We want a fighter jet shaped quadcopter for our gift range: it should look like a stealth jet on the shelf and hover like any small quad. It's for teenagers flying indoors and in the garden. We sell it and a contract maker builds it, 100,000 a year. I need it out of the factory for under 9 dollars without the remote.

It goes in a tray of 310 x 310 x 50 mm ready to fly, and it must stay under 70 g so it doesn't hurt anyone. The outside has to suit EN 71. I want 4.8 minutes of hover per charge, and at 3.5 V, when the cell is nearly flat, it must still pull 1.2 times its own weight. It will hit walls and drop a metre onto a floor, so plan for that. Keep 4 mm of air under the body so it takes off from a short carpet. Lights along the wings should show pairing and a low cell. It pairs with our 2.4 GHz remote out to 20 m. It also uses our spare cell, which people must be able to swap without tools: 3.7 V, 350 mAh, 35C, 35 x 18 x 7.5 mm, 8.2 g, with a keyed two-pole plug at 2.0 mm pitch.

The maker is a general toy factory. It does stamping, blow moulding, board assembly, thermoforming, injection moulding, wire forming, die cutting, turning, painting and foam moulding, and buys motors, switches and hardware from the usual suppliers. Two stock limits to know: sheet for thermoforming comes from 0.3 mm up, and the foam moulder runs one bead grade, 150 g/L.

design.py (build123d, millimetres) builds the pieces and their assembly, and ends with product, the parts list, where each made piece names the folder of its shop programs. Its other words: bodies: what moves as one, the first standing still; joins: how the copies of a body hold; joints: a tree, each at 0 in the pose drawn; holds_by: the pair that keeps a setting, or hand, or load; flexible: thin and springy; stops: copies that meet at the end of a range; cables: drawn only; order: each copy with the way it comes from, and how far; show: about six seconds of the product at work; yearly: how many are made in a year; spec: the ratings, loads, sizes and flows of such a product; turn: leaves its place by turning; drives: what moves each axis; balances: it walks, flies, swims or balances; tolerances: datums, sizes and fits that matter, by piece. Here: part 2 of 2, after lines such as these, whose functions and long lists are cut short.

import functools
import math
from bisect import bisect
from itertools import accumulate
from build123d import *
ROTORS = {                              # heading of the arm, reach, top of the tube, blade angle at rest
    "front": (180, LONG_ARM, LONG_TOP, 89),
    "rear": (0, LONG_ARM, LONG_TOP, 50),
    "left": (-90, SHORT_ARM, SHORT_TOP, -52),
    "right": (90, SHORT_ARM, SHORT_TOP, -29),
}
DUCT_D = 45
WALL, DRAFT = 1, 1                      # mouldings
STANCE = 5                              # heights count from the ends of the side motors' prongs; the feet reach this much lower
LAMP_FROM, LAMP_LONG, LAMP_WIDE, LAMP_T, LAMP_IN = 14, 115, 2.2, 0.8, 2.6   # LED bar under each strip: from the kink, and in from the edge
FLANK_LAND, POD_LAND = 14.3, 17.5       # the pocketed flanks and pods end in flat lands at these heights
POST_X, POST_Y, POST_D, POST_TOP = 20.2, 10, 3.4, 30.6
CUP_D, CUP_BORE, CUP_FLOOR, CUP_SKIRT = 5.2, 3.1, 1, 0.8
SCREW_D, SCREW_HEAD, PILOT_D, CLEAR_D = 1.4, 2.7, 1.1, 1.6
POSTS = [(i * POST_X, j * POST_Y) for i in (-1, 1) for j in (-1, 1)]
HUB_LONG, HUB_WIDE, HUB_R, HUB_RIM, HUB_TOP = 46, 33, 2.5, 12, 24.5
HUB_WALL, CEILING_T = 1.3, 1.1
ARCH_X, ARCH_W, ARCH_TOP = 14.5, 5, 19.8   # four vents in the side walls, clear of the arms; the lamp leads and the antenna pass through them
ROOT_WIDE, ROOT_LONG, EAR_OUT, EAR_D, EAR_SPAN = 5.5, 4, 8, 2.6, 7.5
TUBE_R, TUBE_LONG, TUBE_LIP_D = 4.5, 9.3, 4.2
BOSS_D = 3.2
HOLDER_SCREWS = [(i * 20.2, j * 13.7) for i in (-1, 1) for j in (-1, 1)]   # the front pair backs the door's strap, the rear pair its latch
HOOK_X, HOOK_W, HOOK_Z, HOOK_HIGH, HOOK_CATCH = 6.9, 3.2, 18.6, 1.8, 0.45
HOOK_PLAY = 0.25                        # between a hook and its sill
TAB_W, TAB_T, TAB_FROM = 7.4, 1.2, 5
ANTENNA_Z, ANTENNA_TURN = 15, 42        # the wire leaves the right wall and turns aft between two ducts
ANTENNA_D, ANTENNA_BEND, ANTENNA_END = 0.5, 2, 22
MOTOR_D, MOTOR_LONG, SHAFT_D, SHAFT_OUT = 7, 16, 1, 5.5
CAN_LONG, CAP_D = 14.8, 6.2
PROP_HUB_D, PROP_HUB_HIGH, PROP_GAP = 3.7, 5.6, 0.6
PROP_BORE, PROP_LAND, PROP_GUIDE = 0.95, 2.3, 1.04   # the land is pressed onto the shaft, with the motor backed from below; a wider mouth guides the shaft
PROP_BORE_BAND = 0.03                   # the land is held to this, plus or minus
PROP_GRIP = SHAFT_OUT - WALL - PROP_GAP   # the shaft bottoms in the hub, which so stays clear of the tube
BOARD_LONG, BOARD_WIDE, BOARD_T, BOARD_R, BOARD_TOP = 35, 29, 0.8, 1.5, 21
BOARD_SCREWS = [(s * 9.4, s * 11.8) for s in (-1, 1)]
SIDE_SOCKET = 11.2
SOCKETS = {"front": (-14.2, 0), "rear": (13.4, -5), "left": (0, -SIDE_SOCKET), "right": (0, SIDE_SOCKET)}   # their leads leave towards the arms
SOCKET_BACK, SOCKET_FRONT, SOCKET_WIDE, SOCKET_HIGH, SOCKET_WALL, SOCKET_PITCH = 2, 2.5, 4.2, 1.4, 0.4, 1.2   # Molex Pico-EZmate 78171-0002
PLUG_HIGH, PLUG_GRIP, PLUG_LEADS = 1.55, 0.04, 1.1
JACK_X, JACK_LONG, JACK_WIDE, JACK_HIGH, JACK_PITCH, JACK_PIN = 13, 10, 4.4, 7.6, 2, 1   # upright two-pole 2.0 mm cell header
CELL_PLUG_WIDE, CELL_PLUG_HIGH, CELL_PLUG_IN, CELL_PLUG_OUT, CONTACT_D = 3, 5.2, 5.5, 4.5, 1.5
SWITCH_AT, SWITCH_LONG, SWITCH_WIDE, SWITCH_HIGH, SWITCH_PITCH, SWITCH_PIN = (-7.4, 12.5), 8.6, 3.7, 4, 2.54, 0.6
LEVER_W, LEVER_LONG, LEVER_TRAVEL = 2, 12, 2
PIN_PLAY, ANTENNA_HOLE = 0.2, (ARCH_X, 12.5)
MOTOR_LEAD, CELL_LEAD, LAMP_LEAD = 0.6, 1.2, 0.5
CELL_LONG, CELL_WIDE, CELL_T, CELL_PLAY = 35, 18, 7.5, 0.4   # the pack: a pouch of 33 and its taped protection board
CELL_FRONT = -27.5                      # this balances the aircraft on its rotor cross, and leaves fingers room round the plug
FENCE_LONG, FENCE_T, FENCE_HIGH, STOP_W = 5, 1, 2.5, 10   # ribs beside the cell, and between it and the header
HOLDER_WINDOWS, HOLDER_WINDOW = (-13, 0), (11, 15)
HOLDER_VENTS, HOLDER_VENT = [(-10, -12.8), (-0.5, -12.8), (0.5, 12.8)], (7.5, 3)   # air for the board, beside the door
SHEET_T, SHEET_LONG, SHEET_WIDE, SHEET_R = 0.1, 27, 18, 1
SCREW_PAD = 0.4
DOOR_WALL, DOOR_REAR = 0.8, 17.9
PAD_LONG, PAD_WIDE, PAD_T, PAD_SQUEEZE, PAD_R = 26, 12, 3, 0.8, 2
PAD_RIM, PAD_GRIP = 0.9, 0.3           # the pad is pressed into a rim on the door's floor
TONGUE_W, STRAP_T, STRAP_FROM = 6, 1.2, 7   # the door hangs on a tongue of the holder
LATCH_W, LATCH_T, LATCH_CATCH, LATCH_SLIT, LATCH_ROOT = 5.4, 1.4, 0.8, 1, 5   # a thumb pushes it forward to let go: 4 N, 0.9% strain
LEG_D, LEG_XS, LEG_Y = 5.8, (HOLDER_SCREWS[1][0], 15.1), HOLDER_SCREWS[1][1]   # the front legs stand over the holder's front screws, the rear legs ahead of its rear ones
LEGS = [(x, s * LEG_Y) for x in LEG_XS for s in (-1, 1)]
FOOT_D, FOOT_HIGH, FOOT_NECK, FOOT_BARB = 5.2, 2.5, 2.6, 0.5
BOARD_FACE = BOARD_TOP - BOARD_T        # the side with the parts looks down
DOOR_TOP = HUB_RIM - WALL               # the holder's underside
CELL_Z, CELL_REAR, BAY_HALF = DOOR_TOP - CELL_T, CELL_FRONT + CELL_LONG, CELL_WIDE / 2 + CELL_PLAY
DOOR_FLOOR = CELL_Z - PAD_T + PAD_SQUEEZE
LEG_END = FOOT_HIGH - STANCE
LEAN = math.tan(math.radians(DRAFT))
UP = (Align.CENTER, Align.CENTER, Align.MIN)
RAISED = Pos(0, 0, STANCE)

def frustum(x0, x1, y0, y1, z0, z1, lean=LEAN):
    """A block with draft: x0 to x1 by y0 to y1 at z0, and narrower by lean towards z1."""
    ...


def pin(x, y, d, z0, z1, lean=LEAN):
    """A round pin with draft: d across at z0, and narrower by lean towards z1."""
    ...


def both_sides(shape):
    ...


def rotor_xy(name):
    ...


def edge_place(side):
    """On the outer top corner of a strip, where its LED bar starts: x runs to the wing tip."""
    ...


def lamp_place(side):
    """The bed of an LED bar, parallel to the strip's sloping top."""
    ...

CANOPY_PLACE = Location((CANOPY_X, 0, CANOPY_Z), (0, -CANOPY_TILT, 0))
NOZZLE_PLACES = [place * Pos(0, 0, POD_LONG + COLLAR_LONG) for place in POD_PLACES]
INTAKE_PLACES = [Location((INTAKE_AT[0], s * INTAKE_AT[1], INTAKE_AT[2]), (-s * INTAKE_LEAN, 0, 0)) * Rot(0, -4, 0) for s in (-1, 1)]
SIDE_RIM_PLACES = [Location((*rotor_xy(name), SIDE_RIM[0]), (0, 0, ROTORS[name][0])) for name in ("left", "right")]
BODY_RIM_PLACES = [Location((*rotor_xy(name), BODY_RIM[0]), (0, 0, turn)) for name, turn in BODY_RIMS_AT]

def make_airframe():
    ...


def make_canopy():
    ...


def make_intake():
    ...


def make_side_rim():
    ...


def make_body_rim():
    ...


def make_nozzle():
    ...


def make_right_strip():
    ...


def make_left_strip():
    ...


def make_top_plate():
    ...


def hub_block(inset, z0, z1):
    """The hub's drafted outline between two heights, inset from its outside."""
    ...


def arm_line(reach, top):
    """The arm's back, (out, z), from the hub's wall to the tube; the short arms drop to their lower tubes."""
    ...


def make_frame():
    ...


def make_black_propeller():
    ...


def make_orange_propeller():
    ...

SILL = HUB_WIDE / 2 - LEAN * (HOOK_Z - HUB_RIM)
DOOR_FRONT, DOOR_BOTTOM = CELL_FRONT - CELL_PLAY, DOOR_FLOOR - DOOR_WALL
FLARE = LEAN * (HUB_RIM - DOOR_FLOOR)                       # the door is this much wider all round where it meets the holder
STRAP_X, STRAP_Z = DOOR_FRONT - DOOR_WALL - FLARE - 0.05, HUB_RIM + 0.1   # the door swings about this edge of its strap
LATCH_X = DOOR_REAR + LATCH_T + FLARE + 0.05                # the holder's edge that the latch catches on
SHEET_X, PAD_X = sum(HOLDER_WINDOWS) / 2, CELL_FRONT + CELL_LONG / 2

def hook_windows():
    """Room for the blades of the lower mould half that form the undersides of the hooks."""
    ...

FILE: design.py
def make_cell_holder():
    """A flat lid under the hub: with the door off, cell and plug stand free of it on all sides."""
    inner, x0, x1, low = HUB_WIDE / 2 + 0.15, HOOK_X - TAB_W / 2, HOOK_X + TAB_W / 2, DOOR_TOP - FENCE_HIGH
    with BuildPart() as tab:            # a rocker: pressing its lower end lifts the hook out of the frame's slot
        add(frustum(x0, x1, inner, inner + TAB_T, DOOR_TOP, HOOK_Z + HOOK_HIGH, 0.6 * LEAN))
        add(frustum(x0, x1, inner, inner + TAB_T, DOOR_TOP, TAB_FROM, 0.6 * LEAN))
        add(frustum(x0, x1, inner - 1, inner + TAB_T, DOOR_TOP, HUB_RIM, 0.6 * LEAN))
        with BuildSketch(Plane.YZ.offset(HOOK_X)):
            Polygon((SILL - HOOK_CATCH, HOOK_Z + HOOK_PLAY), (inner + 0.5, HOOK_Z + HOOK_PLAY), (inner + 0.5, HOOK_Z + HOOK_HIGH), (inner + 0.1, HOOK_Z + HOOK_HIGH),
                    (SILL - HOOK_CATCH, HOOK_Z + HOOK_PLAY + 0.4), align=None)
        extrude(amount=HOOK_W / 2, both=True)
    with BuildPart() as part:
        add(hub_block(0, DOOR_TOP, HUB_RIM))
        with BuildSketch(Plane.XY.offset(DOOR_TOP)):        # the roof over the door's front end, and the tongue
            with Locations((STRAP_X + 0.4, 0)):
                RectangleRounded(12, 2 * (BAY_HALF + DOOR_WALL), 1, align=(Align.MIN, Align.CENTER))
            with Locations((STRAP_X - STRAP_T, 0)):
                RectangleRounded(6, TONGUE_W, 0.8, align=(Align.MIN, Align.CENTER))
        extrude(amount=WALL)
        add(both_sides(tab.part))
        add([pin(x - BOSS_D / 2 - 0.9, math.copysign(HUB_WIDE / 2 - HUB_WALL - 0.8, y), 1.4, HUB_RIM, HUB_RIM + 1.5, 0.1) for x, y in HOLDER_SCREWS[2:]])   # pilots inside the hub's rim, ahead of its rear bosses
        add([pin(x, y, BOSS_D, DOOR_TOP, DOOR_TOP - SCREW_PAD, 0.2) for x, y in HOLDER_SCREWS])
        add(both_sides(frustum(-FENCE_LONG / 2, FENCE_LONG / 2, BAY_HALF, BAY_HALF + FENCE_T, DOOR_TOP, low)))
        add(frustum(CELL_REAR + CELL_PLAY, CELL_REAR + CELL_PLAY + FENCE_T, -STOP_W / 2, STOP_W / 2, DOOR_TOP, low))
        chamfer(part.faces().filter_by(Axis.Z).filter_by_position(Axis.Z, low - 0.01, low + 0.01).edges(), 0.25)
        add(hook_windows(), mode=Mode.SUBTRACT)
        with BuildSketch(Plane.XY.offset(DOOR_TOP - SCREW_PAD)):
            with Locations(*[(x, 0) for x in HOLDER_WINDOWS]):
                RectangleRounded(*HOLDER_WINDOW, 2)
            with Locations(*HOLDER_VENTS):
                SlotOverall(*HOLDER_VENT)
            with Locations((JACK_X + 0.5, 0)):
                Rectangle(JACK_HIGH + 1.4, JACK_WIDE + 0.5)
            with Locations((LATCH_X, 0)):
                RectangleRounded(LATCH_T + LATCH_CATCH + 0.4, LATCH_W + 0.6, 0.3, align=(Align.MAX, Align.CENTER))
            with Locations(SWITCH_AT):
                RectangleRounded(LEVER_W + LEVER_TRAVEL + 0.8, LEVER_W + 0.6, 0.4)
            with Locations(*HOLDER_SCREWS):
                Circle(CLEAR_D / 2)
        extrude(amount=WALL + SCREW_PAD, mode=Mode.SUBTRACT)
    return part.part


def make_insulating_sheet():
    with BuildPart() as part:
        with BuildSketch():
            RectangleRounded(SHEET_LONG, SHEET_WIDE, SHEET_R)
        extrude(amount=SHEET_T)
    return part.part


def door_block(out, top):
    """The door's tub with its four hollow legs, `out` beyond its inside."""
    floor, half, r = DOOR_FLOOR - out, BAY_HALF + out, LEG_D / 2 - DOOR_WALL + out
    with BuildPart() as part:
        add(frustum(DOOR_FRONT - out, DOOR_REAR + out, -half, half, floor, top, -LEAN))
        fillet(part.edges().filter_by(lambda e: e.center().Z < top - 0.01), 0.4 + out)
        wide = r - LEAN * (DOOR_TOP - floor)
        add([frustum(x - wide + 0.3, x + wide - 0.3, -LEG_Y, LEG_Y, floor, top, -LEAN) for x in LEG_XS])
        end = LEG_END + DOOR_WALL - out
        add([pin(x, y, 2 * (r - LEAN * (DOOR_TOP - end)), end, top, -LEAN) for x, y in LEGS])
    return part.part


@functools.cache
def door_room():
    """What the upper mould half forms: the room for cell and plug, the notches for the holder's ribs and the slits beside the latch."""
    with BuildPart() as part:
        add(door_block(0, DOOR_TOP + 0.5))
        with BuildSketch(Plane.XY.offset(DOOR_FLOOR)):
            with Locations((PAD_X, 0)):
                RectangleRounded(PAD_LONG + 2 * DOOR_WALL, PAD_WIDE + 2 * DOOR_WALL, PAD_R + DOOR_WALL)
                RectangleRounded(PAD_LONG - PAD_GRIP, PAD_WIDE - PAD_GRIP, PAD_R, mode=Mode.SUBTRACT)
        extrude(amount=PAD_RIM, mode=Mode.SUBTRACT)
        half = FENCE_LONG / 2 + 0.15
        add(frustum(-half, half, -BAY_HALF - 2, BAY_HALF + 2, DOOR_TOP - FENCE_HIGH - 0.4, DOOR_TOP + 0.5, -3 * LEAN))
        add(both_sides(frustum(DOOR_REAR - 1, DOOR_REAR + 3, LATCH_W / 2, LATCH_W / 2 + LATCH_SLIT, LATCH_ROOT, HUB_RIM + 3, -0.6 * LEAN)))
    return part.part


def make_cell_door():
    """A closed tub round cell and plug. Its legs carry a landing up to the hub's corners, past the cell."""
    top, back = STRAP_Z + STRAP_T, DOOR_REAR + LATCH_T
    with BuildPart() as latch:
        with BuildSketch(Plane.XZ):
            Polygon((DOOR_REAR - 0.5, DOOR_BOTTOM + 0.3), (back - 0.6, DOOR_BOTTOM + 0.3), (back, DOOR_FLOOR), (back + FLARE, STRAP_Z), (LATCH_X + LATCH_CATCH, STRAP_Z),
                    (LATCH_X + LATCH_CATCH, STRAP_Z + 0.4), (LATCH_X - 0.3, top + 0.6), (DOOR_REAR + FLARE + 0.1, top + 0.6), (DOOR_REAR + FLARE, DOOR_TOP + 0.5), align=None)
        extrude(amount=(LATCH_W + LATCH_SLIT) / 2, both=True)
    with BuildPart() as strap:
        with BuildSketch(Plane.XZ.offset(-TONGUE_W / 2 - 0.2)):
            Polygon((STRAP_X + 0.5, STRAP_FROM), (STRAP_X - STRAP_T, DOOR_TOP - 0.5), (STRAP_X - STRAP_T, top), (STRAP_X + 0.1, top), (STRAP_X + 0.1, DOOR_TOP), (STRAP_X + 0.5, DOOR_TOP), align=None)
        extrude(amount=-STRAP_T)
        mirror(about=Plane.XZ)
        with Locations((STRAP_X, 0, STRAP_Z)):
            Box(STRAP_T, TONGUE_W + 1, STRAP_T, align=(Align.MAX, Align.CENTER, Align.MIN))
    with BuildPart() as part:
        add(door_block(DOOR_WALL, DOOR_TOP))
        add([latch.part, strap.part])
        add(door_room(), mode=Mode.SUBTRACT)
        add([pin(x, y, FOOT_NECK, LEG_END - 1, LEG_END + 2, 0) for x, y in LEGS], mode=Mode.SUBTRACT)
    return part.part


def make_cell_pad():
    with BuildPart() as part:
        with BuildSketch():
            RectangleRounded(PAD_LONG, PAD_WIDE, PAD_R)
        extrude(amount=PAD_T)
    return part.part


def make_foot():
    """A pad with a mushroom head that snaps through the end of a leg; its shoulder takes the landing."""
    neck, head = FOOT_NECK / 2, FOOT_HIGH + DOOR_WALL
    with BuildPart() as part:
        with BuildSketch(Plane.XZ):
            Polygon((0, 0), (FOOT_D / 2 - 0.5, 0), (FOOT_D / 2, FOOT_HIGH), (neck, FOOT_HIGH), (neck, head), (neck + FOOT_BARB, head),
                    (neck + FOOT_BARB, head + 0.6), (neck - 0.4, head + 2), (0, head + 2), align=None)
        revolve(axis=Axis.Z)
        fillet(part.edges().sort_by(Axis.Z)[0], 1)
    return part.part


# ================================================================ flight board
BOARD_PLACE = Location((0, 0, BOARD_TOP), (180, 0, 0))
JACK_PLACE = Location((JACK_X, 0, BOARD_FACE - JACK_LONG), (0, 90, 0))
SWITCH_PLACE = Location((*SWITCH_AT, BOARD_FACE), (180, 0, 0))
JACK_PINS = [(JACK_X + s * JACK_PITCH / 2, 0) for s in (-1, 1)]     # plus, then minus
POLES = [Location((0, 0, s * JACK_PITCH / 2), (0, 90, 0)) for s in (-1, 1)]      # the same, in header and plug
SWITCH_PINS = [(SWITCH_AT[0] + k * SWITCH_PITCH, SWITCH_AT[1]) for k in (-1, 0, 1)]
MOTOR_SOCKETS = [(*SOCKETS[name], ROTORS[name][0]) for name in ROTORS]      # x, y, heading of the leads
LAMP_SOCKETS = [(-ARCH_X, s * SIDE_SOCKET, s * 90) for s in (-1, 1)]


def socket_place(x, y, heading):
    return Location((x, y, BOARD_FACE), (0, 0, heading)) * Rot(180, 0, 0)


def make_flight_board():
    holes = [(CLEAR_D, BOARD_SCREWS), (JACK_PIN + PIN_PLAY, JACK_PINS), (SWITCH_PIN + PIN_PLAY, SWITCH_PINS), (ANTENNA_D + PIN_PLAY, [ANTENNA_HOLE])]
    with BuildPart() as part:
        with BuildSketch():
            RectangleRounded(BOARD_LONG, BOARD_WIDE, BOARD_R)
            for d, spots in holes:
                with Locations(*[(x, -y) for x, y in spots]):
                    Circle(d / 2, mode=Mode.SUBTRACT)
        extrude(amount=BOARD_T)
    return part.part


def antenna_corners():
    """A quarter wave at 2.4 GHz: 31 of wire below the board."""
    (x, y), turn, out = ANTENNA_HOLE, math.radians(ANTENNA_TURN), HUB_WIDE / 2 + 0.5
    return [(x, y, BOARD_TOP + 1), (x, y, ANTENNA_Z), (x, out, ANTENNA_Z), (x + ANTENNA_END * math.sin(turn), out + ANTENNA_END * math.cos(turn), ANTENNA_Z)]


def make_antenna():
    corners = [Vector(p) for p in antenna_corners()]
    with BuildPart() as part:
        with BuildLine():
            start = corners[0]
            for before, corner, after in zip(corners, corners[1:], corners[2:]):
                way_in, way_out = (corner - before).normalized(), (after - corner).normalized()
                short = ANTENNA_BEND * math.tan(math.radians(way_in.get_angle(way_out) / 2))
                Line(start, corner - way_in * short)
                start = TangentArc(corner - way_in * short, corner + way_out * short, tangent=way_in) @ 1
            Line(start, corners[-1])
        with BuildSketch(Plane(corners[0])):
            Circle(ANTENNA_D / 2)
        sweep()
    return part.part


# ================================================================ bought parts
def make_motor():
    with BuildPart() as part:
        with BuildSketch(Plane.XZ):
            r = MOTOR_D / 2
            Polygon((SHAFT_D / 2 + 0.02, 0), (r - 0.4, 0), (r, -0.4), (r, -CAN_LONG), (CAP_D / 2, -CAN_LONG), (CAP_D / 2, -MOTOR_LONG),
                    (0, -MOTOR_LONG), (0, 2 - MOTOR_LONG), (SHAFT_D / 2 + 0.02, 2 - MOTOR_LONG), align=None)
        revolve(axis=Axis.Z)
    return part.part


def make_motor_shaft():
    with BuildPart() as part:
        with Locations((0, 0, 2 - MOTOR_LONG)):
            Cylinder(SHAFT_D / 2, MOTOR_LONG - 2 + SHAFT_OUT, align=UP)
        chamfer(part.edges().sort_by(Axis.Z)[-1], 0.1)
    return part.part


def plug_plan(long, wide, key):
    with BuildSketch() as plan:
        Rectangle(long, wide)
        with Locations((0, wide / 2)):
            Rectangle(key, 0.6, mode=Mode.SUBTRACT)
    return plan.sketch.face()


def plug_block(grip, high):
    """The body of a motor or lamp plug, with its nose for the two leads."""
    with BuildPart() as part:
        with BuildSketch(Plane.XY.offset(SOCKET_WALL)):
            with Locations(Location(((SOCKET_FRONT - SOCKET_BACK) / 2, 0), 90)):
                add(plug_plan(SOCKET_WIDE - 2 * SOCKET_WALL + grip, SOCKET_BACK + SOCKET_FRONT - 2 * SOCKET_WALL + grip, 1))
            with Locations((SOCKET_FRONT, 0)):
                Rectangle(1, 2 * SOCKET_PITCH, align=(Align.MAX, Align.CENTER))
        extrude(amount=high - SOCKET_WALL)
    return part.part


def make_socket():
    """Motor and lamp socket: the plug is pressed in from above, and its leads leave along x."""
    with BuildPart() as part:
        with Locations((-SOCKET_BACK, 0, 0)):
            Box(SOCKET_BACK + SOCKET_FRONT, SOCKET_WIDE, SOCKET_HIGH, align=(Align.MIN, Align.CENTER, Align.MIN))
        add(plug_block(0, PLUG_HIGH), mode=Mode.SUBTRACT)
    return part.part


def make_plug():
    return plug_block(PLUG_GRIP, PLUG_HIGH)


def make_power_switch():
    with BuildPart() as part:
        Box(SWITCH_LONG, SWITCH_WIDE, SWITCH_HIGH, align=UP)
        with Locations((0, 0, 1)):
            Box(LEVER_W + LEVER_TRAVEL, LEVER_W + 0.1, SWITCH_HIGH, align=UP, mode=Mode.SUBTRACT)
        add([pin(k * SWITCH_PITCH, 0, SWITCH_PIN, 0, -2, 0) for k in (-1, 0, 1)])
    return part.part


def make_switch_lever():
    with BuildPart() as part:
        with Locations((0, 0, 1)):
            Box(LEVER_W, LEVER_W, SWITCH_HIGH - 1 + LEVER_LONG, align=UP)
        chamfer(part.faces().sort_by(Axis.Z)[-1].edges(), 0.3)
    return part.part


def make_wing_lamp():
    with BuildPart() as part:
        Box(LAMP_LONG, LAMP_WIDE, LAMP_T, align=(Align.MIN, Align.CENTER, Align.MIN))
    return part.part


def make_cell_socket():
    with BuildPart() as part:
        Box(JACK_LONG, JACK_WIDE, JACK_HIGH, align=(Align.MAX, Align.CENTER, Align.CENTER))
        chamfer(part.faces().sort_by(Axis.X)[-1].edges(), 0.3)
        extrude(Rot(0, 90, 0) * plug_plan(CELL_PLUG_HIGH, CELL_PLUG_WIDE, 1.4), amount=CELL_PLUG_IN, dir=(-1, 0, 0), mode=Mode.SUBTRACT)
        with Locations(*POLES):
            Cylinder(JACK_PIN / 2, 2 * JACK_LONG, mode=Mode.SUBTRACT)
    return part.part


def make_socket_pin():
    with BuildPart() as part:
        add(pin(0, 0, JACK_PIN, -JACK_LONG - 2, -1.5, 0))
    return part.part


def make_cell_plug():
    with BuildPart() as part:
        extrude(Rot(0, 90, 0) * plug_plan(CELL_PLUG_HIGH + PLUG_GRIP, CELL_PLUG_WIDE + PLUG_GRIP, 1.4), amount=CELL_PLUG_IN, dir=(-1, 0, 0))
        Box(CELL_PLUG_OUT, CELL_PLUG_WIDE, CELL_PLUG_HIGH, align=(Align.MIN, Align.CENTER, Align.CENTER))
        with Locations((CELL_PLUG_OUT, 0, 0)):
            Box(1, CELL_PLUG_WIDE + 0.8, CELL_PLUG_HIGH, align=(Align.MAX, Align.CENTER, Align.CENTER))
        with Locations(*POLES):
            Cylinder(CONTACT_D / 2, 2 * JACK_LONG, mode=Mode.SUBTRACT)
    return part.part


def make_plug_contact():
    with BuildPart() as part:
        add(pin(0, 0, CONTACT_D, -CELL_PLUG_IN, CELL_PLUG_OUT, 0))
        add(pin(0, 0, JACK_PIN - 0.02, -CELL_PLUG_IN, 0, 0), mode=Mode.SUBTRACT)
    return part.part


def make_cell():
    with BuildPart() as part:
        Box(CELL_LONG, CELL_WIDE, CELL_T, align=(Align.MIN, Align.CENTER, Align.MIN))
        fillet(part.edges().filter_by(Axis.X), 1.5)
    return part.part


def screw(long):
    with BuildPart() as part:
        with BuildSketch(Plane.XZ):
            Polygon((0, -long), (0.15, -long), (SCREW_D / 2, 1.1 - long), (SCREW_D / 2, 0), (SCREW_HEAD / 2, 0), (SCREW_HEAD / 2, 0.65), (0.95, 1.15), (0, 1.15), align=None)
        revolve(axis=Axis.Z)
        with BuildSketch(Plane.XY.offset(0.5)):
            Rectangle(1.5, 0.35)
            Rectangle(0.35, 1.5)
        extrude(amount=1, mode=Mode.SUBTRACT)
    return part.part


def make_screw():
    return screw(5)


def make_board_screw():
    return screw(4)


# ================================================================ wiring
def cable(d, colour, way, place=Location()):
    """way: points and directions at the pieces' heights, in the coordinates of place."""
    spot = lambda p: [round(c, 3) for c in (RAISED * place * Pos(*p)).position]
    aim = lambda v: [round(c, 3) for c in (place * Pos(*v)).position - place.position]
    return {"d": d, "finish": colour + " plastic", "through": [["frame", spot(p), aim(v)] for p, v in way]}


def motor_lead(name, side, colour):
    """From the brush cap up beside the can, along the roof of the arm's channel and straight into the plug; the rear pair steps round the cell header."""
    heading, reach, top, _ = ROTORS[name]
    line, cap, bend = arm_line(reach, top), top - WALL - MOTOR_LONG, 2
    rise, turn, wall = reach - TUBE_R - 0.9, line[2][1] - 4.8, line[0][0]
    slope = math.atan2(line[1][1] - line[2][1], line[2][0] - line[1][0])
    v, inward, level = side * (MOTOR_LEAD / 2 + 0.02), (-1, 0, 0), BOARD_FACE - PLUG_LEADS
    socket = Vector(SOCKETS[name]).rotate(Axis.Z, -heading)
    plug = (socket.X + SOCKET_FRONT, socket.Y + side * SOCKET_PITCH / 2, level)
    way = [((reach, v, cap), (0, 0, -1)), ((reach - bend, v, cap - bend), inward), ((reach - 2 * bend, v, cap), (0, 0, 1)), ((rise, v, turn), (0, 0, 1)),
           ((rise - 2.3 * (1 - math.sin(slope)), v, turn + 2.3 * math.cos(slope)), (-math.cos(slope), 0, math.sin(slope))),
           ((wall + EAR_OUT, v, level), inward), ((wall - 0.7, v, level), inward)]
    if name == "rear":
        way.append((((wall - 0.7 + plug[0]) / 2 - v, socket.Y / 2, level), (0, -1, 0)))
    return cable(MOTOR_LEAD, colour, [*way, (plug, inward)], Rot(0, 0, heading))


def cell_lead(side, colour):
    """From a corner of the cell's taped end, along the door's floor and up into the plug."""
    bend, x, end = 3 * CELL_LEAD, JACK_PINS[side < 0][0], BOARD_FACE - JACK_LONG - CELL_PLUG_OUT
    y = -2 * bend - (CELL_LEAD + 0.02) * (side < 0)
    way = [((CELL_REAR, y, end + bend), (1, 0, 0)), ((x - bend, y, end + bend), (1, 0, 0)), ((x, y, end), (0, 0, -1)), ((x, y + bend, end - bend), (0, 1, 0))]
    if side < 0:
        way.append(((x, -bend, end - bend), (0, 1, 0)))
    return cable(CELL_LEAD, colour, [*way, ((x, 0, end), (0, 0, 1))])


def lamp_lead(wing_side, side, colour):
    """From the LED bar down the notch in the wing's edge, under its rim, between two ducts and through an arch of the hub."""
    start = (lamp_place(wing_side) * Pos(0, -wing_side * side * 0.5, LAMP_T / 2)).position
    edge = Plane(edge_place(wing_side))
    back, inward, bend, low = -edge.x_dir, edge.y_dir * -wing_side, 2.1 - 0.35 * side, FLANK_LAND - 0.5
    drop = start + back * bend - Vector(0, 0, bend)
    x, level = -ARCH_X + side * SOCKET_PITCH / 2, BOARD_FACE - PLUG_LEADS
    way = [(start, back), (drop, (0, 0, -1)), (Vector(drop.X, drop.Y, low) + inward * 3.5, inward), (Vector(drop.X, drop.Y, low) + inward * 8, inward),
           ((-DUCT_D / 2 + 0.45 * side, wing_side * (HUB_WIDE / 2 + 10), level - 2), (0.5, -wing_side * 0.85, 0.15)),
           ((x, wing_side * HUB_WIDE / 2, level), (0, -wing_side, 0)), ((x, wing_side * (SIDE_SOCKET + SOCKET_FRONT), level), (0, -wing_side, 0))]
    return cable(LAMP_LEAD, colour, way)


def motor_place(name):
    heading, _, top, _ = ROTORS[name]
    return RAISED * Location((*rotor_xy(name), top - WALL), (0, 0, heading))


def propeller_place(name):
    return RAISED * Location((*rotor_xy(name), ROTORS[name][2] + PROP_GAP), (0, 0, ROTORS[name][3]))


CW, CCW = ("front", "rear"), ("left", "right")

if __name__ == "__main__":
    black, orange, nozzle, intake, foot = make_black_propeller(), make_orange_propeller(), make_nozzle(), make_intake(), make_foot()
    motor, shaft, socket, plug, lamp = make_motor(), make_motor_shaft(), make_socket(), make_plug(), make_wing_lamp()
    long_screw, short_screw = make_screw(), make_board_screw()
    assembly = Compound(children=[
        RAISED * make_frame(),  # Frame-1
        RAISED * make_airframe(),  # Airframe-1
        RAISED * CANOPY_PLACE * make_canopy(),  # Canopy-1
        *[RAISED * place * intake for place in INTAKE_PLACES],  # Intake panel
        *[RAISED * place * nozzle for place in NOZZLE_PLACES],  # Exhaust nozzle
        *[RAISED * place * make_side_rim() for place in SIDE_RIM_PLACES],  # Side rim
        *[RAISED * place * make_body_rim() for place in BODY_RIM_PLACES],  # Body rim
        RAISED * make_left_strip(),  # Left edge strip-1
        RAISED * make_right_strip(),  # Right edge strip-1
        *[RAISED * lamp_place(side) * lamp for side in (-1, 1)],  # Wing lamp
        RAISED * make_top_plate(),  # Top plate-1
        *[RAISED * Location((x, y, POST_TOP + CUP_FLOOR)) * long_screw for x, y in POSTS],  # Screw
        *[motor_place(name) * motor for name in CW],  # CW motor
        *[motor_place(name) * shaft for name in CW],  # CW motor shaft
        *[motor_place(name) * motor for name in CCW],  # CCW motor
        *[motor_place(name) * shaft for name in CCW],  # CCW motor shaft
        *[propeller_place(name) * black for name in CW],  # Black propeller
        *[propeller_place(name) * orange for name in CCW],  # Orange propeller
        RAISED * BOARD_PLACE * make_flight_board(),  # Flight board-1
        RAISED * make_antenna(),  # Antenna-1
        *[RAISED * Location((x, y, BOARD_FACE), (180, 0, 0)) * short_screw for x, y in BOARD_SCREWS],  # Board screw
        *[RAISED * socket_place(*spot) * socket for spot in MOTOR_SOCKETS],  # Motor socket
        *[RAISED * socket_place(*spot) * plug for spot in MOTOR_SOCKETS],  # Motor plug
        *[RAISED * socket_place(*spot) * socket for spot in LAMP_SOCKETS],  # Lamp socket
        *[RAISED * socket_place(*spot) * plug for spot in LAMP_SOCKETS],  # Lamp plug
        RAISED * SWITCH_PLACE * make_power_switch(),  # Power switch-1
        RAISED * SWITCH_PLACE * Pos(LEVER_TRAVEL / 2, 0, 0) * make_switch_lever(),  # Switch lever-1
        RAISED * JACK_PLACE * make_cell_socket(),  # Cell socket-1
        *[RAISED * JACK_PLACE * pole * make_socket_pin() for pole in POLES],  # Socket pin
        RAISED * make_cell_holder(),  # Cell holder-1
        *[RAISED * Location((x, y, DOOR_TOP - SCREW_PAD), (180, 0, 0)) * long_screw for x, y in HOLDER_SCREWS],  # Screw
        RAISED * Location((SHEET_X, 0, HUB_RIM)) * make_insulating_sheet(),  # Insulating sheet-1
        RAISED * JACK_PLACE * make_cell_plug(),  # Cell plug-1
        *[RAISED * JACK_PLACE * pole * make_plug_contact() for pole in POLES],  # Plug contact
        RAISED * Location((CELL_FRONT, 0, CELL_Z)) * make_cell(),  # Cell-1
        RAISED * make_cell_door(),  # Cell door-1
        RAISED * Location((PAD_X, 0, DOOR_FLOOR)) * make_cell_pad(),  # Cell pad-1
        *[Location((x, y, 0)) * foot for x, y in LEGS],  # Foot
    ])

ROTOR_PARTS = {name: [f"{sense} motor-{k}", f"{sense} motor shaft-{k}", f"{colour} propeller-{k}"]
               for names, sense, colour in ((CW, "CW", "Black"), (CCW, "CCW", "Orange")) for k, name in enumerate(names, 1)}
CW_MOTOR = "716 coreless DC motor 3.7 V 2.2 A 19000 rpm/V 0.44 ohm, 1 mm shaft, clockwise, red and blue leads"
CCW_MOTOR = "716 coreless DC motor 3.7 V 2.2 A 19000 rpm/V 0.44 ohm, 1 mm shaft, anticlockwise, white and black leads"
SOCKET = "Molex Pico-EZmate 78171-0002 header, 2 poles, 1.2 mm, 3 A"
PLUG = "Molex Pico-EZmate 78172-0002 plug, 2 poles, 1.2 mm, 3 A with AWG 28"
CELL_HEADER = "keyed upright board header, 2 poles, 2.0 mm, solid pins 9 A, 15 A peak"
CELL_PLUG = "keyed battery plug, 2 poles, 2.0 mm, 9 A, 15 A peak"
SWITCH = "slide switch, 1 pole 2 ways, 0.3 A, 2.54 mm pitch, 12 mm lever"
SMOKE, ABOVE, BELOW = "#57553f plastic", [0, 0, 1], [0, 0, -1]
copies = lambda name, *numbers: [f"{name}-{k}" for k in numbers]
BOARD_PARTS = [*copies("Motor socket", 1, 2, 3, 4), *copies("Lamp socket", 1, 2), "Cell socket-1", *copies("Socket pin", 1, 2), "Antenna-1"]
normal = lambda place: tuple(Plane(place).z_dir)
turns = lambda *counts: {"move": {name + " rotor": 360 * n for name, n in zip(ROTORS, counts)}, "steady": True}

product = {
    "name": "J-50 foam jet quadcopter",
    "yearly": 100000,
    "pieces": {
        "Frame": {"folder": "frame", "material": "ABS", "finish": "black plastic"},
        "Airframe": {"folder": "airframe", "material": "foam", "finish": "#aebbb1 plastic"},
        "Canopy": {"folder": "canopy", "material": "ABS", "finish": "black plastic"},
        "Intake panel": {"folder": "intake", "material": "ABS", "finish": "black plastic"},
        "Exhaust nozzle": {"folder": "nozzle", "material": "foam", "finish": "black plastic"},
        "Side rim": {"folder": "side_rim", "material": "ABS", "finish": "black plastic"},
        "Body rim": {"folder": "body_rim", "material": "ABS", "finish": "black plastic"},
        # the strips are the lamps' lenses: a transparent grade of ABS, tinted smoke
        "Left edge strip": {"folder": "left_strip", "material": "ABS", "finish": SMOKE},
        "Right edge strip": {"folder": "right_strip", "material": "ABS", "finish": SMOKE},
        "Top plate": {"folder": "top_plate", "material": "ABS", "finish": SMOKE},
        "Black propeller": {"folder": "black_propeller", "material": "PP", "finish": "black plastic"},
        "Orange propeller": {"folder": "orange_propeller", "material": "PP", "finish": "#ffa200 plastic"},
        "Foot": {"folder": "foot", "material": "TPE", "finish": "black rubber"},
        "Cell holder": {"folder": "cell_holder", "material": "ABS", "finish": "black plastic"},
        "Cell door": {"folder": "cell_door", "material": "PP", "finish": "black plastic"},
        "Cell pad": {"folder": "cell_pad", "material": "foam", "finish": "black rubber"},
        "Insulating sheet": {"folder": "insulating_sheet", "material": "PET", "finish": "clear"},
        "Flight board": {"folder": "flight_board", "material": "FR4", "finish": "green plastic"},
        "Antenna": {"folder": "antenna", "material": "copper", "finish": "copper", "flexible": True},
        "CW motor": {"bought": CW_MOTOR, "finish": "nickel", "material": "steel DC01", "grams": 2.6},
        "CW motor shaft": {"bought": CW_MOTOR, "finish": "stainless steel", "material": "stainless steel 420", "grams": 0.12},
        "CCW motor": {"bought": CCW_MOTOR, "finish": "nickel", "material": "steel DC01", "grams": 2.6},
        "CCW motor shaft": {"bought": CCW_MOTOR, "finish": "stainless steel", "material": "stainless steel 420", "grams": 0.12},
        "Motor socket": {"bought": SOCKET, "finish": "white plastic", "material": "PA6", "grams": 0.03},
        "Motor plug": {"bought": PLUG, "finish": "black plastic", "material": "PA6", "grams": 0.03},
        "Wing lamp": {"bought": "flexible LED light bar 115 x 2.2, 3.7 V 50 mA, self-adhesive, with resistors and leads", "finish": "white plastic", "grams": 0.3},
        "Lamp socket": {"bought": SOCKET, "finish": "white plastic", "material": "PA6", "grams": 0.03},
        "Lamp plug": {"bought": PLUG, "finish": "black plastic", "material": "PA6", "grams": 0.03},
        "Power switch": {"bought": SWITCH, "finish": "nickel", "grams": 0.3},
        "Switch lever": {"bought": SWITCH, "finish": "black plastic", "material": "PA6", "grams": 0.07},
        "Cell": {"bought": "lithium polymer pouch cell 751833, 3.7 V 350 mAh 35C, 35 long with protection board and thermistor", "finish": "aluminium", "grams": 8.2},

        "Cell socket": {"bought": CELL_HEADER, "finish": "white plastic", "material": "PA6", "grams": 0.13},
        "Socket pin": {"bought": CELL_HEADER, "finish": "brass", "material": "brass C260", "grams": 0.06},
        "Cell plug": {"bought": CELL_PLUG, "finish": "white plastic", "material": "PA6", "grams": 0.09},
        "Plug contact": {"bought": CELL_PLUG, "finish": "brass", "material": "phosphor bronze", "grams": 0.03},
        "Screw": {"bought": "TAPPING 1.4x5", "finish": "blackened steel"},
        "Board screw": {"bought": "TAPPING 1.4x4"},
    },
    "bodies": {"frame": ["Frame-1"], "switch lever": ["Switch lever-1"], **{name + " propeller": parts[1:] for name, parts in ROTOR_PARTS.items()}},
    "joins": [
        # each can snaps past two barbs; the tube's ribs keep it from turning
        *[[can, "Frame-1", "snap"] for can, _, _ in ROTOR_PARTS.values()],
        *[[blades, spindle, "press"] for _, spindle, blades in ROTOR_PARTS.values()],
        # contact adhesive for foam
        *[[part, "Airframe-1", "glue"] for part in ("Canopy-1", "Left edge strip-1", "Right edge strip-1", *copies("Intake panel", 1, 2), *copies("Exhaust nozzle", 1, 2),
                                                       *copies("Side rim", 1, 2), *copies("Body rim", 1, 2, 3))],
        # self-adhesive
        *[[part, "Airframe-1", "glue"] for part in copies("Wing lamp", 1, 2)],
        ["Insulating sheet-1", "Cell holder-1", "glue"],
        ["Cell pad-1", "Cell door-1", "press"],
        *[[part, "Flight board-1", "solder"] for part in (*BOARD_PARTS, "Power switch-1")],
        *[[f"Motor plug-{k}", f"Motor socket-{k}", "press"] for k in (1, 2, 3, 4)],
        *[[f"Lamp plug-{k}", f"Lamp socket-{k}", "press"] for k in (1, 2)],
        ["Cell plug-1", "Cell socket-1", "press"],
        *[[f"Plug contact-{k}", f"Socket pin-{k}", "press"] for k in (1, 2)],
        ["Cell holder-1", "Frame-1", "snap"],
        ["Cell door-1", "Cell holder-1", "snap"],
        *[[part, "Cell door-1", "snap"] for part in copies("Foot", 1, 2, 3, 4)],
    ],
    "joints": [
        # each axis points so that a positive turn gives lift
        *[{"name": name + " rotor", "type": "hinge", "on": "frame", "moves": name + " propeller",
           "at": [*rotor_xy(name), ROTORS[name][2] + STANCE], "axis": BELOW if name in CW else ABOVE} for name in ROTORS],
        # forward is on
        {"name": "power", "type": "slide", "on": "frame", "moves": "switch lever", "at": [*SWITCH_AT, BOARD_FACE - SWITCH_HIGH + STANCE],
         "axis": [-1, 0, 0], "range": [0, LEVER_TRAVEL], "holds_by": ["Switch lever-1", "Power switch-1"]},
    ],
    "stops": [{"joint": "power", "at": at, "between": ["Switch lever-1", "Power switch-1"]} for at in (0, LEVER_TRAVEL)],
    # direct drive, 0.5 mN m/A and 0.15 A idle: 0.72 mN m and 1.6 A at 29,800 rpm in hover; 1.05 mN m and 2.2 A at 36,000 rpm; 2.7 A at the peak torque.
    # With 0.08 ohm in cell and plug and 0.05 in each stage, the four give 106 g of thrust on a full cell (89 g under the 9 A cap), 89 g at 3.7 V and 82 g at 3.5 V, for a weight of 62 g.
    "drives": [{"joint": name + " rotor", "by": parts[:2], "rated": 0.00075, "peak": 0.0013, "speed": 36000 * 6} for name, parts in ROTOR_PARTS.items()],
    "balances": True,
    # Rails:  VBAT  3.7 V, 4.6 A in hover, capped at 9 A at full throttle: cell (12 A), cell leads, plug and header J5 (9 A, 15 A peak).
    #         +3V0  3.0 V, 60 mA: regulator U4 behind the power switch SW1, for controller U1, gyro U2, receiver U3 and barometer U5.
    # Motors, 2.2 A each and 2.7 A peak, on 3 A plugs, AWG 28 leads and 5 A low-side MOSFETs with freewheel diodes:
    #         front Q1, J1 and rear Q2, J2 (red and blue leads); left Q3, J3 and right Q4, J4 (white and black leads).
    # Lamps:  the wing lamps, 50 mA each, on J7 and J8; Q5 blinks them while the remote pairs and when the cell runs low.
    # Sensors: U2 and U5 lie on the board's I2C bus; R11 and R12 report the cell's voltage; the 20 milliohm shunts R21 to R24 report
    #         each motor's current to an analogue input of its own. The antenna is soldered into J6.
    # Stop:   the controller holds each motor to 2.7 A and the total to 9 A, and turns Q1 to Q4 off when one stays at that limit for 0.2 s (a blocked rotor),
    #         and at the remote's stop key. At a lost link or a low cell it lands first. SW1 carries only the regulator's 60 mA: it cuts the gate drive, and pull-downs keep Q1 to Q5 off.
    #         The cell's own protection board opens on a short circuit, a flat cell or heat; the cell plug isolates all.
    "cables": [
        *[motor_lead(name, side, colour) for name in CW for side, colour in ((1, "red"), (-1, "blue"))],
        *[motor_lead(name, side, colour) for name in CCW for side, colour in ((1, "white"), (-1, "black"))],
        *[cell_lead(side, colour) for side, colour in ((1, "red"), (-1, "black"))],
        *[lamp_lead(wing_side, side * -wing_side, colour) for wing_side in (-1, 1) for side, colour in ((1, "red"), (-1, "black"))],
    ],
    "order": [
        {"put": ["Frame-1"]},
        {"group": "board", "steps": [{"put": ["Flight board-1"]}, {"put": BOARD_PARTS, "from": BELOW, "travel": 15},
                                     {"put": ["Power switch-1", "Switch lever-1"], "from": BELOW, "travel": 20}]},
        {"put": ["@board"], "from": BELOW, "travel": 25},
        {"put": copies("Board screw", 1, 2), "from": BELOW, "travel": 25},
        *[{"put": parts[:2], "from": BELOW, "travel": 32} for parts in ROTOR_PARTS.values()],
        {"put": copies("Motor plug", 1, 2, 3, 4), "from": BELOW, "travel": 25},
        {"group": "shell", "steps": [
            {"put": ["Airframe-1"]},
            {"put": ["Canopy-1"], "from": normal(CANOPY_PLACE), "travel": 15},
            *[{"put": [f"Intake panel-{k}"], "from": normal(place), "travel": 20} for k, place in enumerate(INTAKE_PLACES, 1)],
            {"put": copies("Exhaust nozzle", 1, 2), "from": normal(NOZZLE_PLACES[0]), "travel": 35},
            {"put": [*copies("Side rim", 1, 2), *copies("Body rim", 1, 2, 3)], "from": ABOVE, "travel": 20},
            {"put": copies("Wing lamp", 1, 2), "from": ABOVE, "travel": 30},
            {"put": ["Left edge strip-1", "Right edge strip-1"], "from": ABOVE, "travel": 30}]},
        {"put": ["@shell"], "from": ABOVE, "travel": 35},
        {"put": ["Top plate-1"], "from": ABOVE, "travel": 15},
        {"put": copies("Screw", 1, 2, 3, 4), "from": ABOVE, "travel": 15},
        {"put": copies("Lamp plug", 1, 2), "from": BELOW, "travel": 25},
        {"group": "holder", "steps": [{"put": ["Cell holder-1"]}, {"put": ["Insulating sheet-1"], "from": ABOVE, "travel": 15}]},
        {"put": ["@holder"], "from": BELOW, "travel": 25},
        {"put": copies("Screw", 5, 6, 7, 8), "from": BELOW, "travel": 20},
        {"put": [parts[2] for parts in ROTOR_PARTS.values()], "from": ABOVE, "travel": 22},
        {"put": ["Cell-1"], "from": BELOW, "travel": 15},
        {"put": ["Cell plug-1", *copies("Plug contact", 1, 2)], "from": BELOW, "travel": 20},
        {"group": "door", "steps": [{"put": ["Cell door-1"]}, {"put": ["Cell pad-1"], "from": ABOVE, "travel": 15},
                                    {"put": copies("Foot", 1, 2, 3, 4), "from": BELOW, "travel": 8}]},
        # the strap is hooked over the tongue, then the door swings up until the latch catches
        {"put": ["@door"], "turn": {"at": [STRAP_X, 0, STRAP_Z + STANCE], "axis": [0, 1, 0], "angle": 15}, "path": [[-STRAP_T - 0.4, 0, 0], [0, 0, -18]]},
    ],
    "show": [
        {"move": {"power": LEVER_TRAVEL}, "seconds": 0.3}, {"light": True, "seconds": 0.3},
        {**turns(1, 1, 1, 1), "seconds": 0.8}, {**turns(5, 5, 5, 5), "seconds": 1.2}, {**turns(7, 9, 8, 8), "seconds": 1},
        {**turns(10, 12, 12, 10), "seconds": 1}, {**turns(14, 16, 14, 12), "seconds": 1}, {**turns(15, 17, 15, 13), "seconds": 0.8},
    ],
    "tolerances": {name: {"features": [{"at": [PROP_BORE / 2, 0, PROP_GRIP - PROP_LAND / 2], "size": [-PROP_BORE_BAND, PROP_BORE_BAND]}]}
                   for name in ("Black propeller", "Orange propeller")},
    # In the stock foam it hovers on 17 W, for 4.1 minutes.
    "spec": {"size": [280, 280, 45], "grams": 62, "volts": 3.7, "watts": 17, "run_hours": 0.068},
}
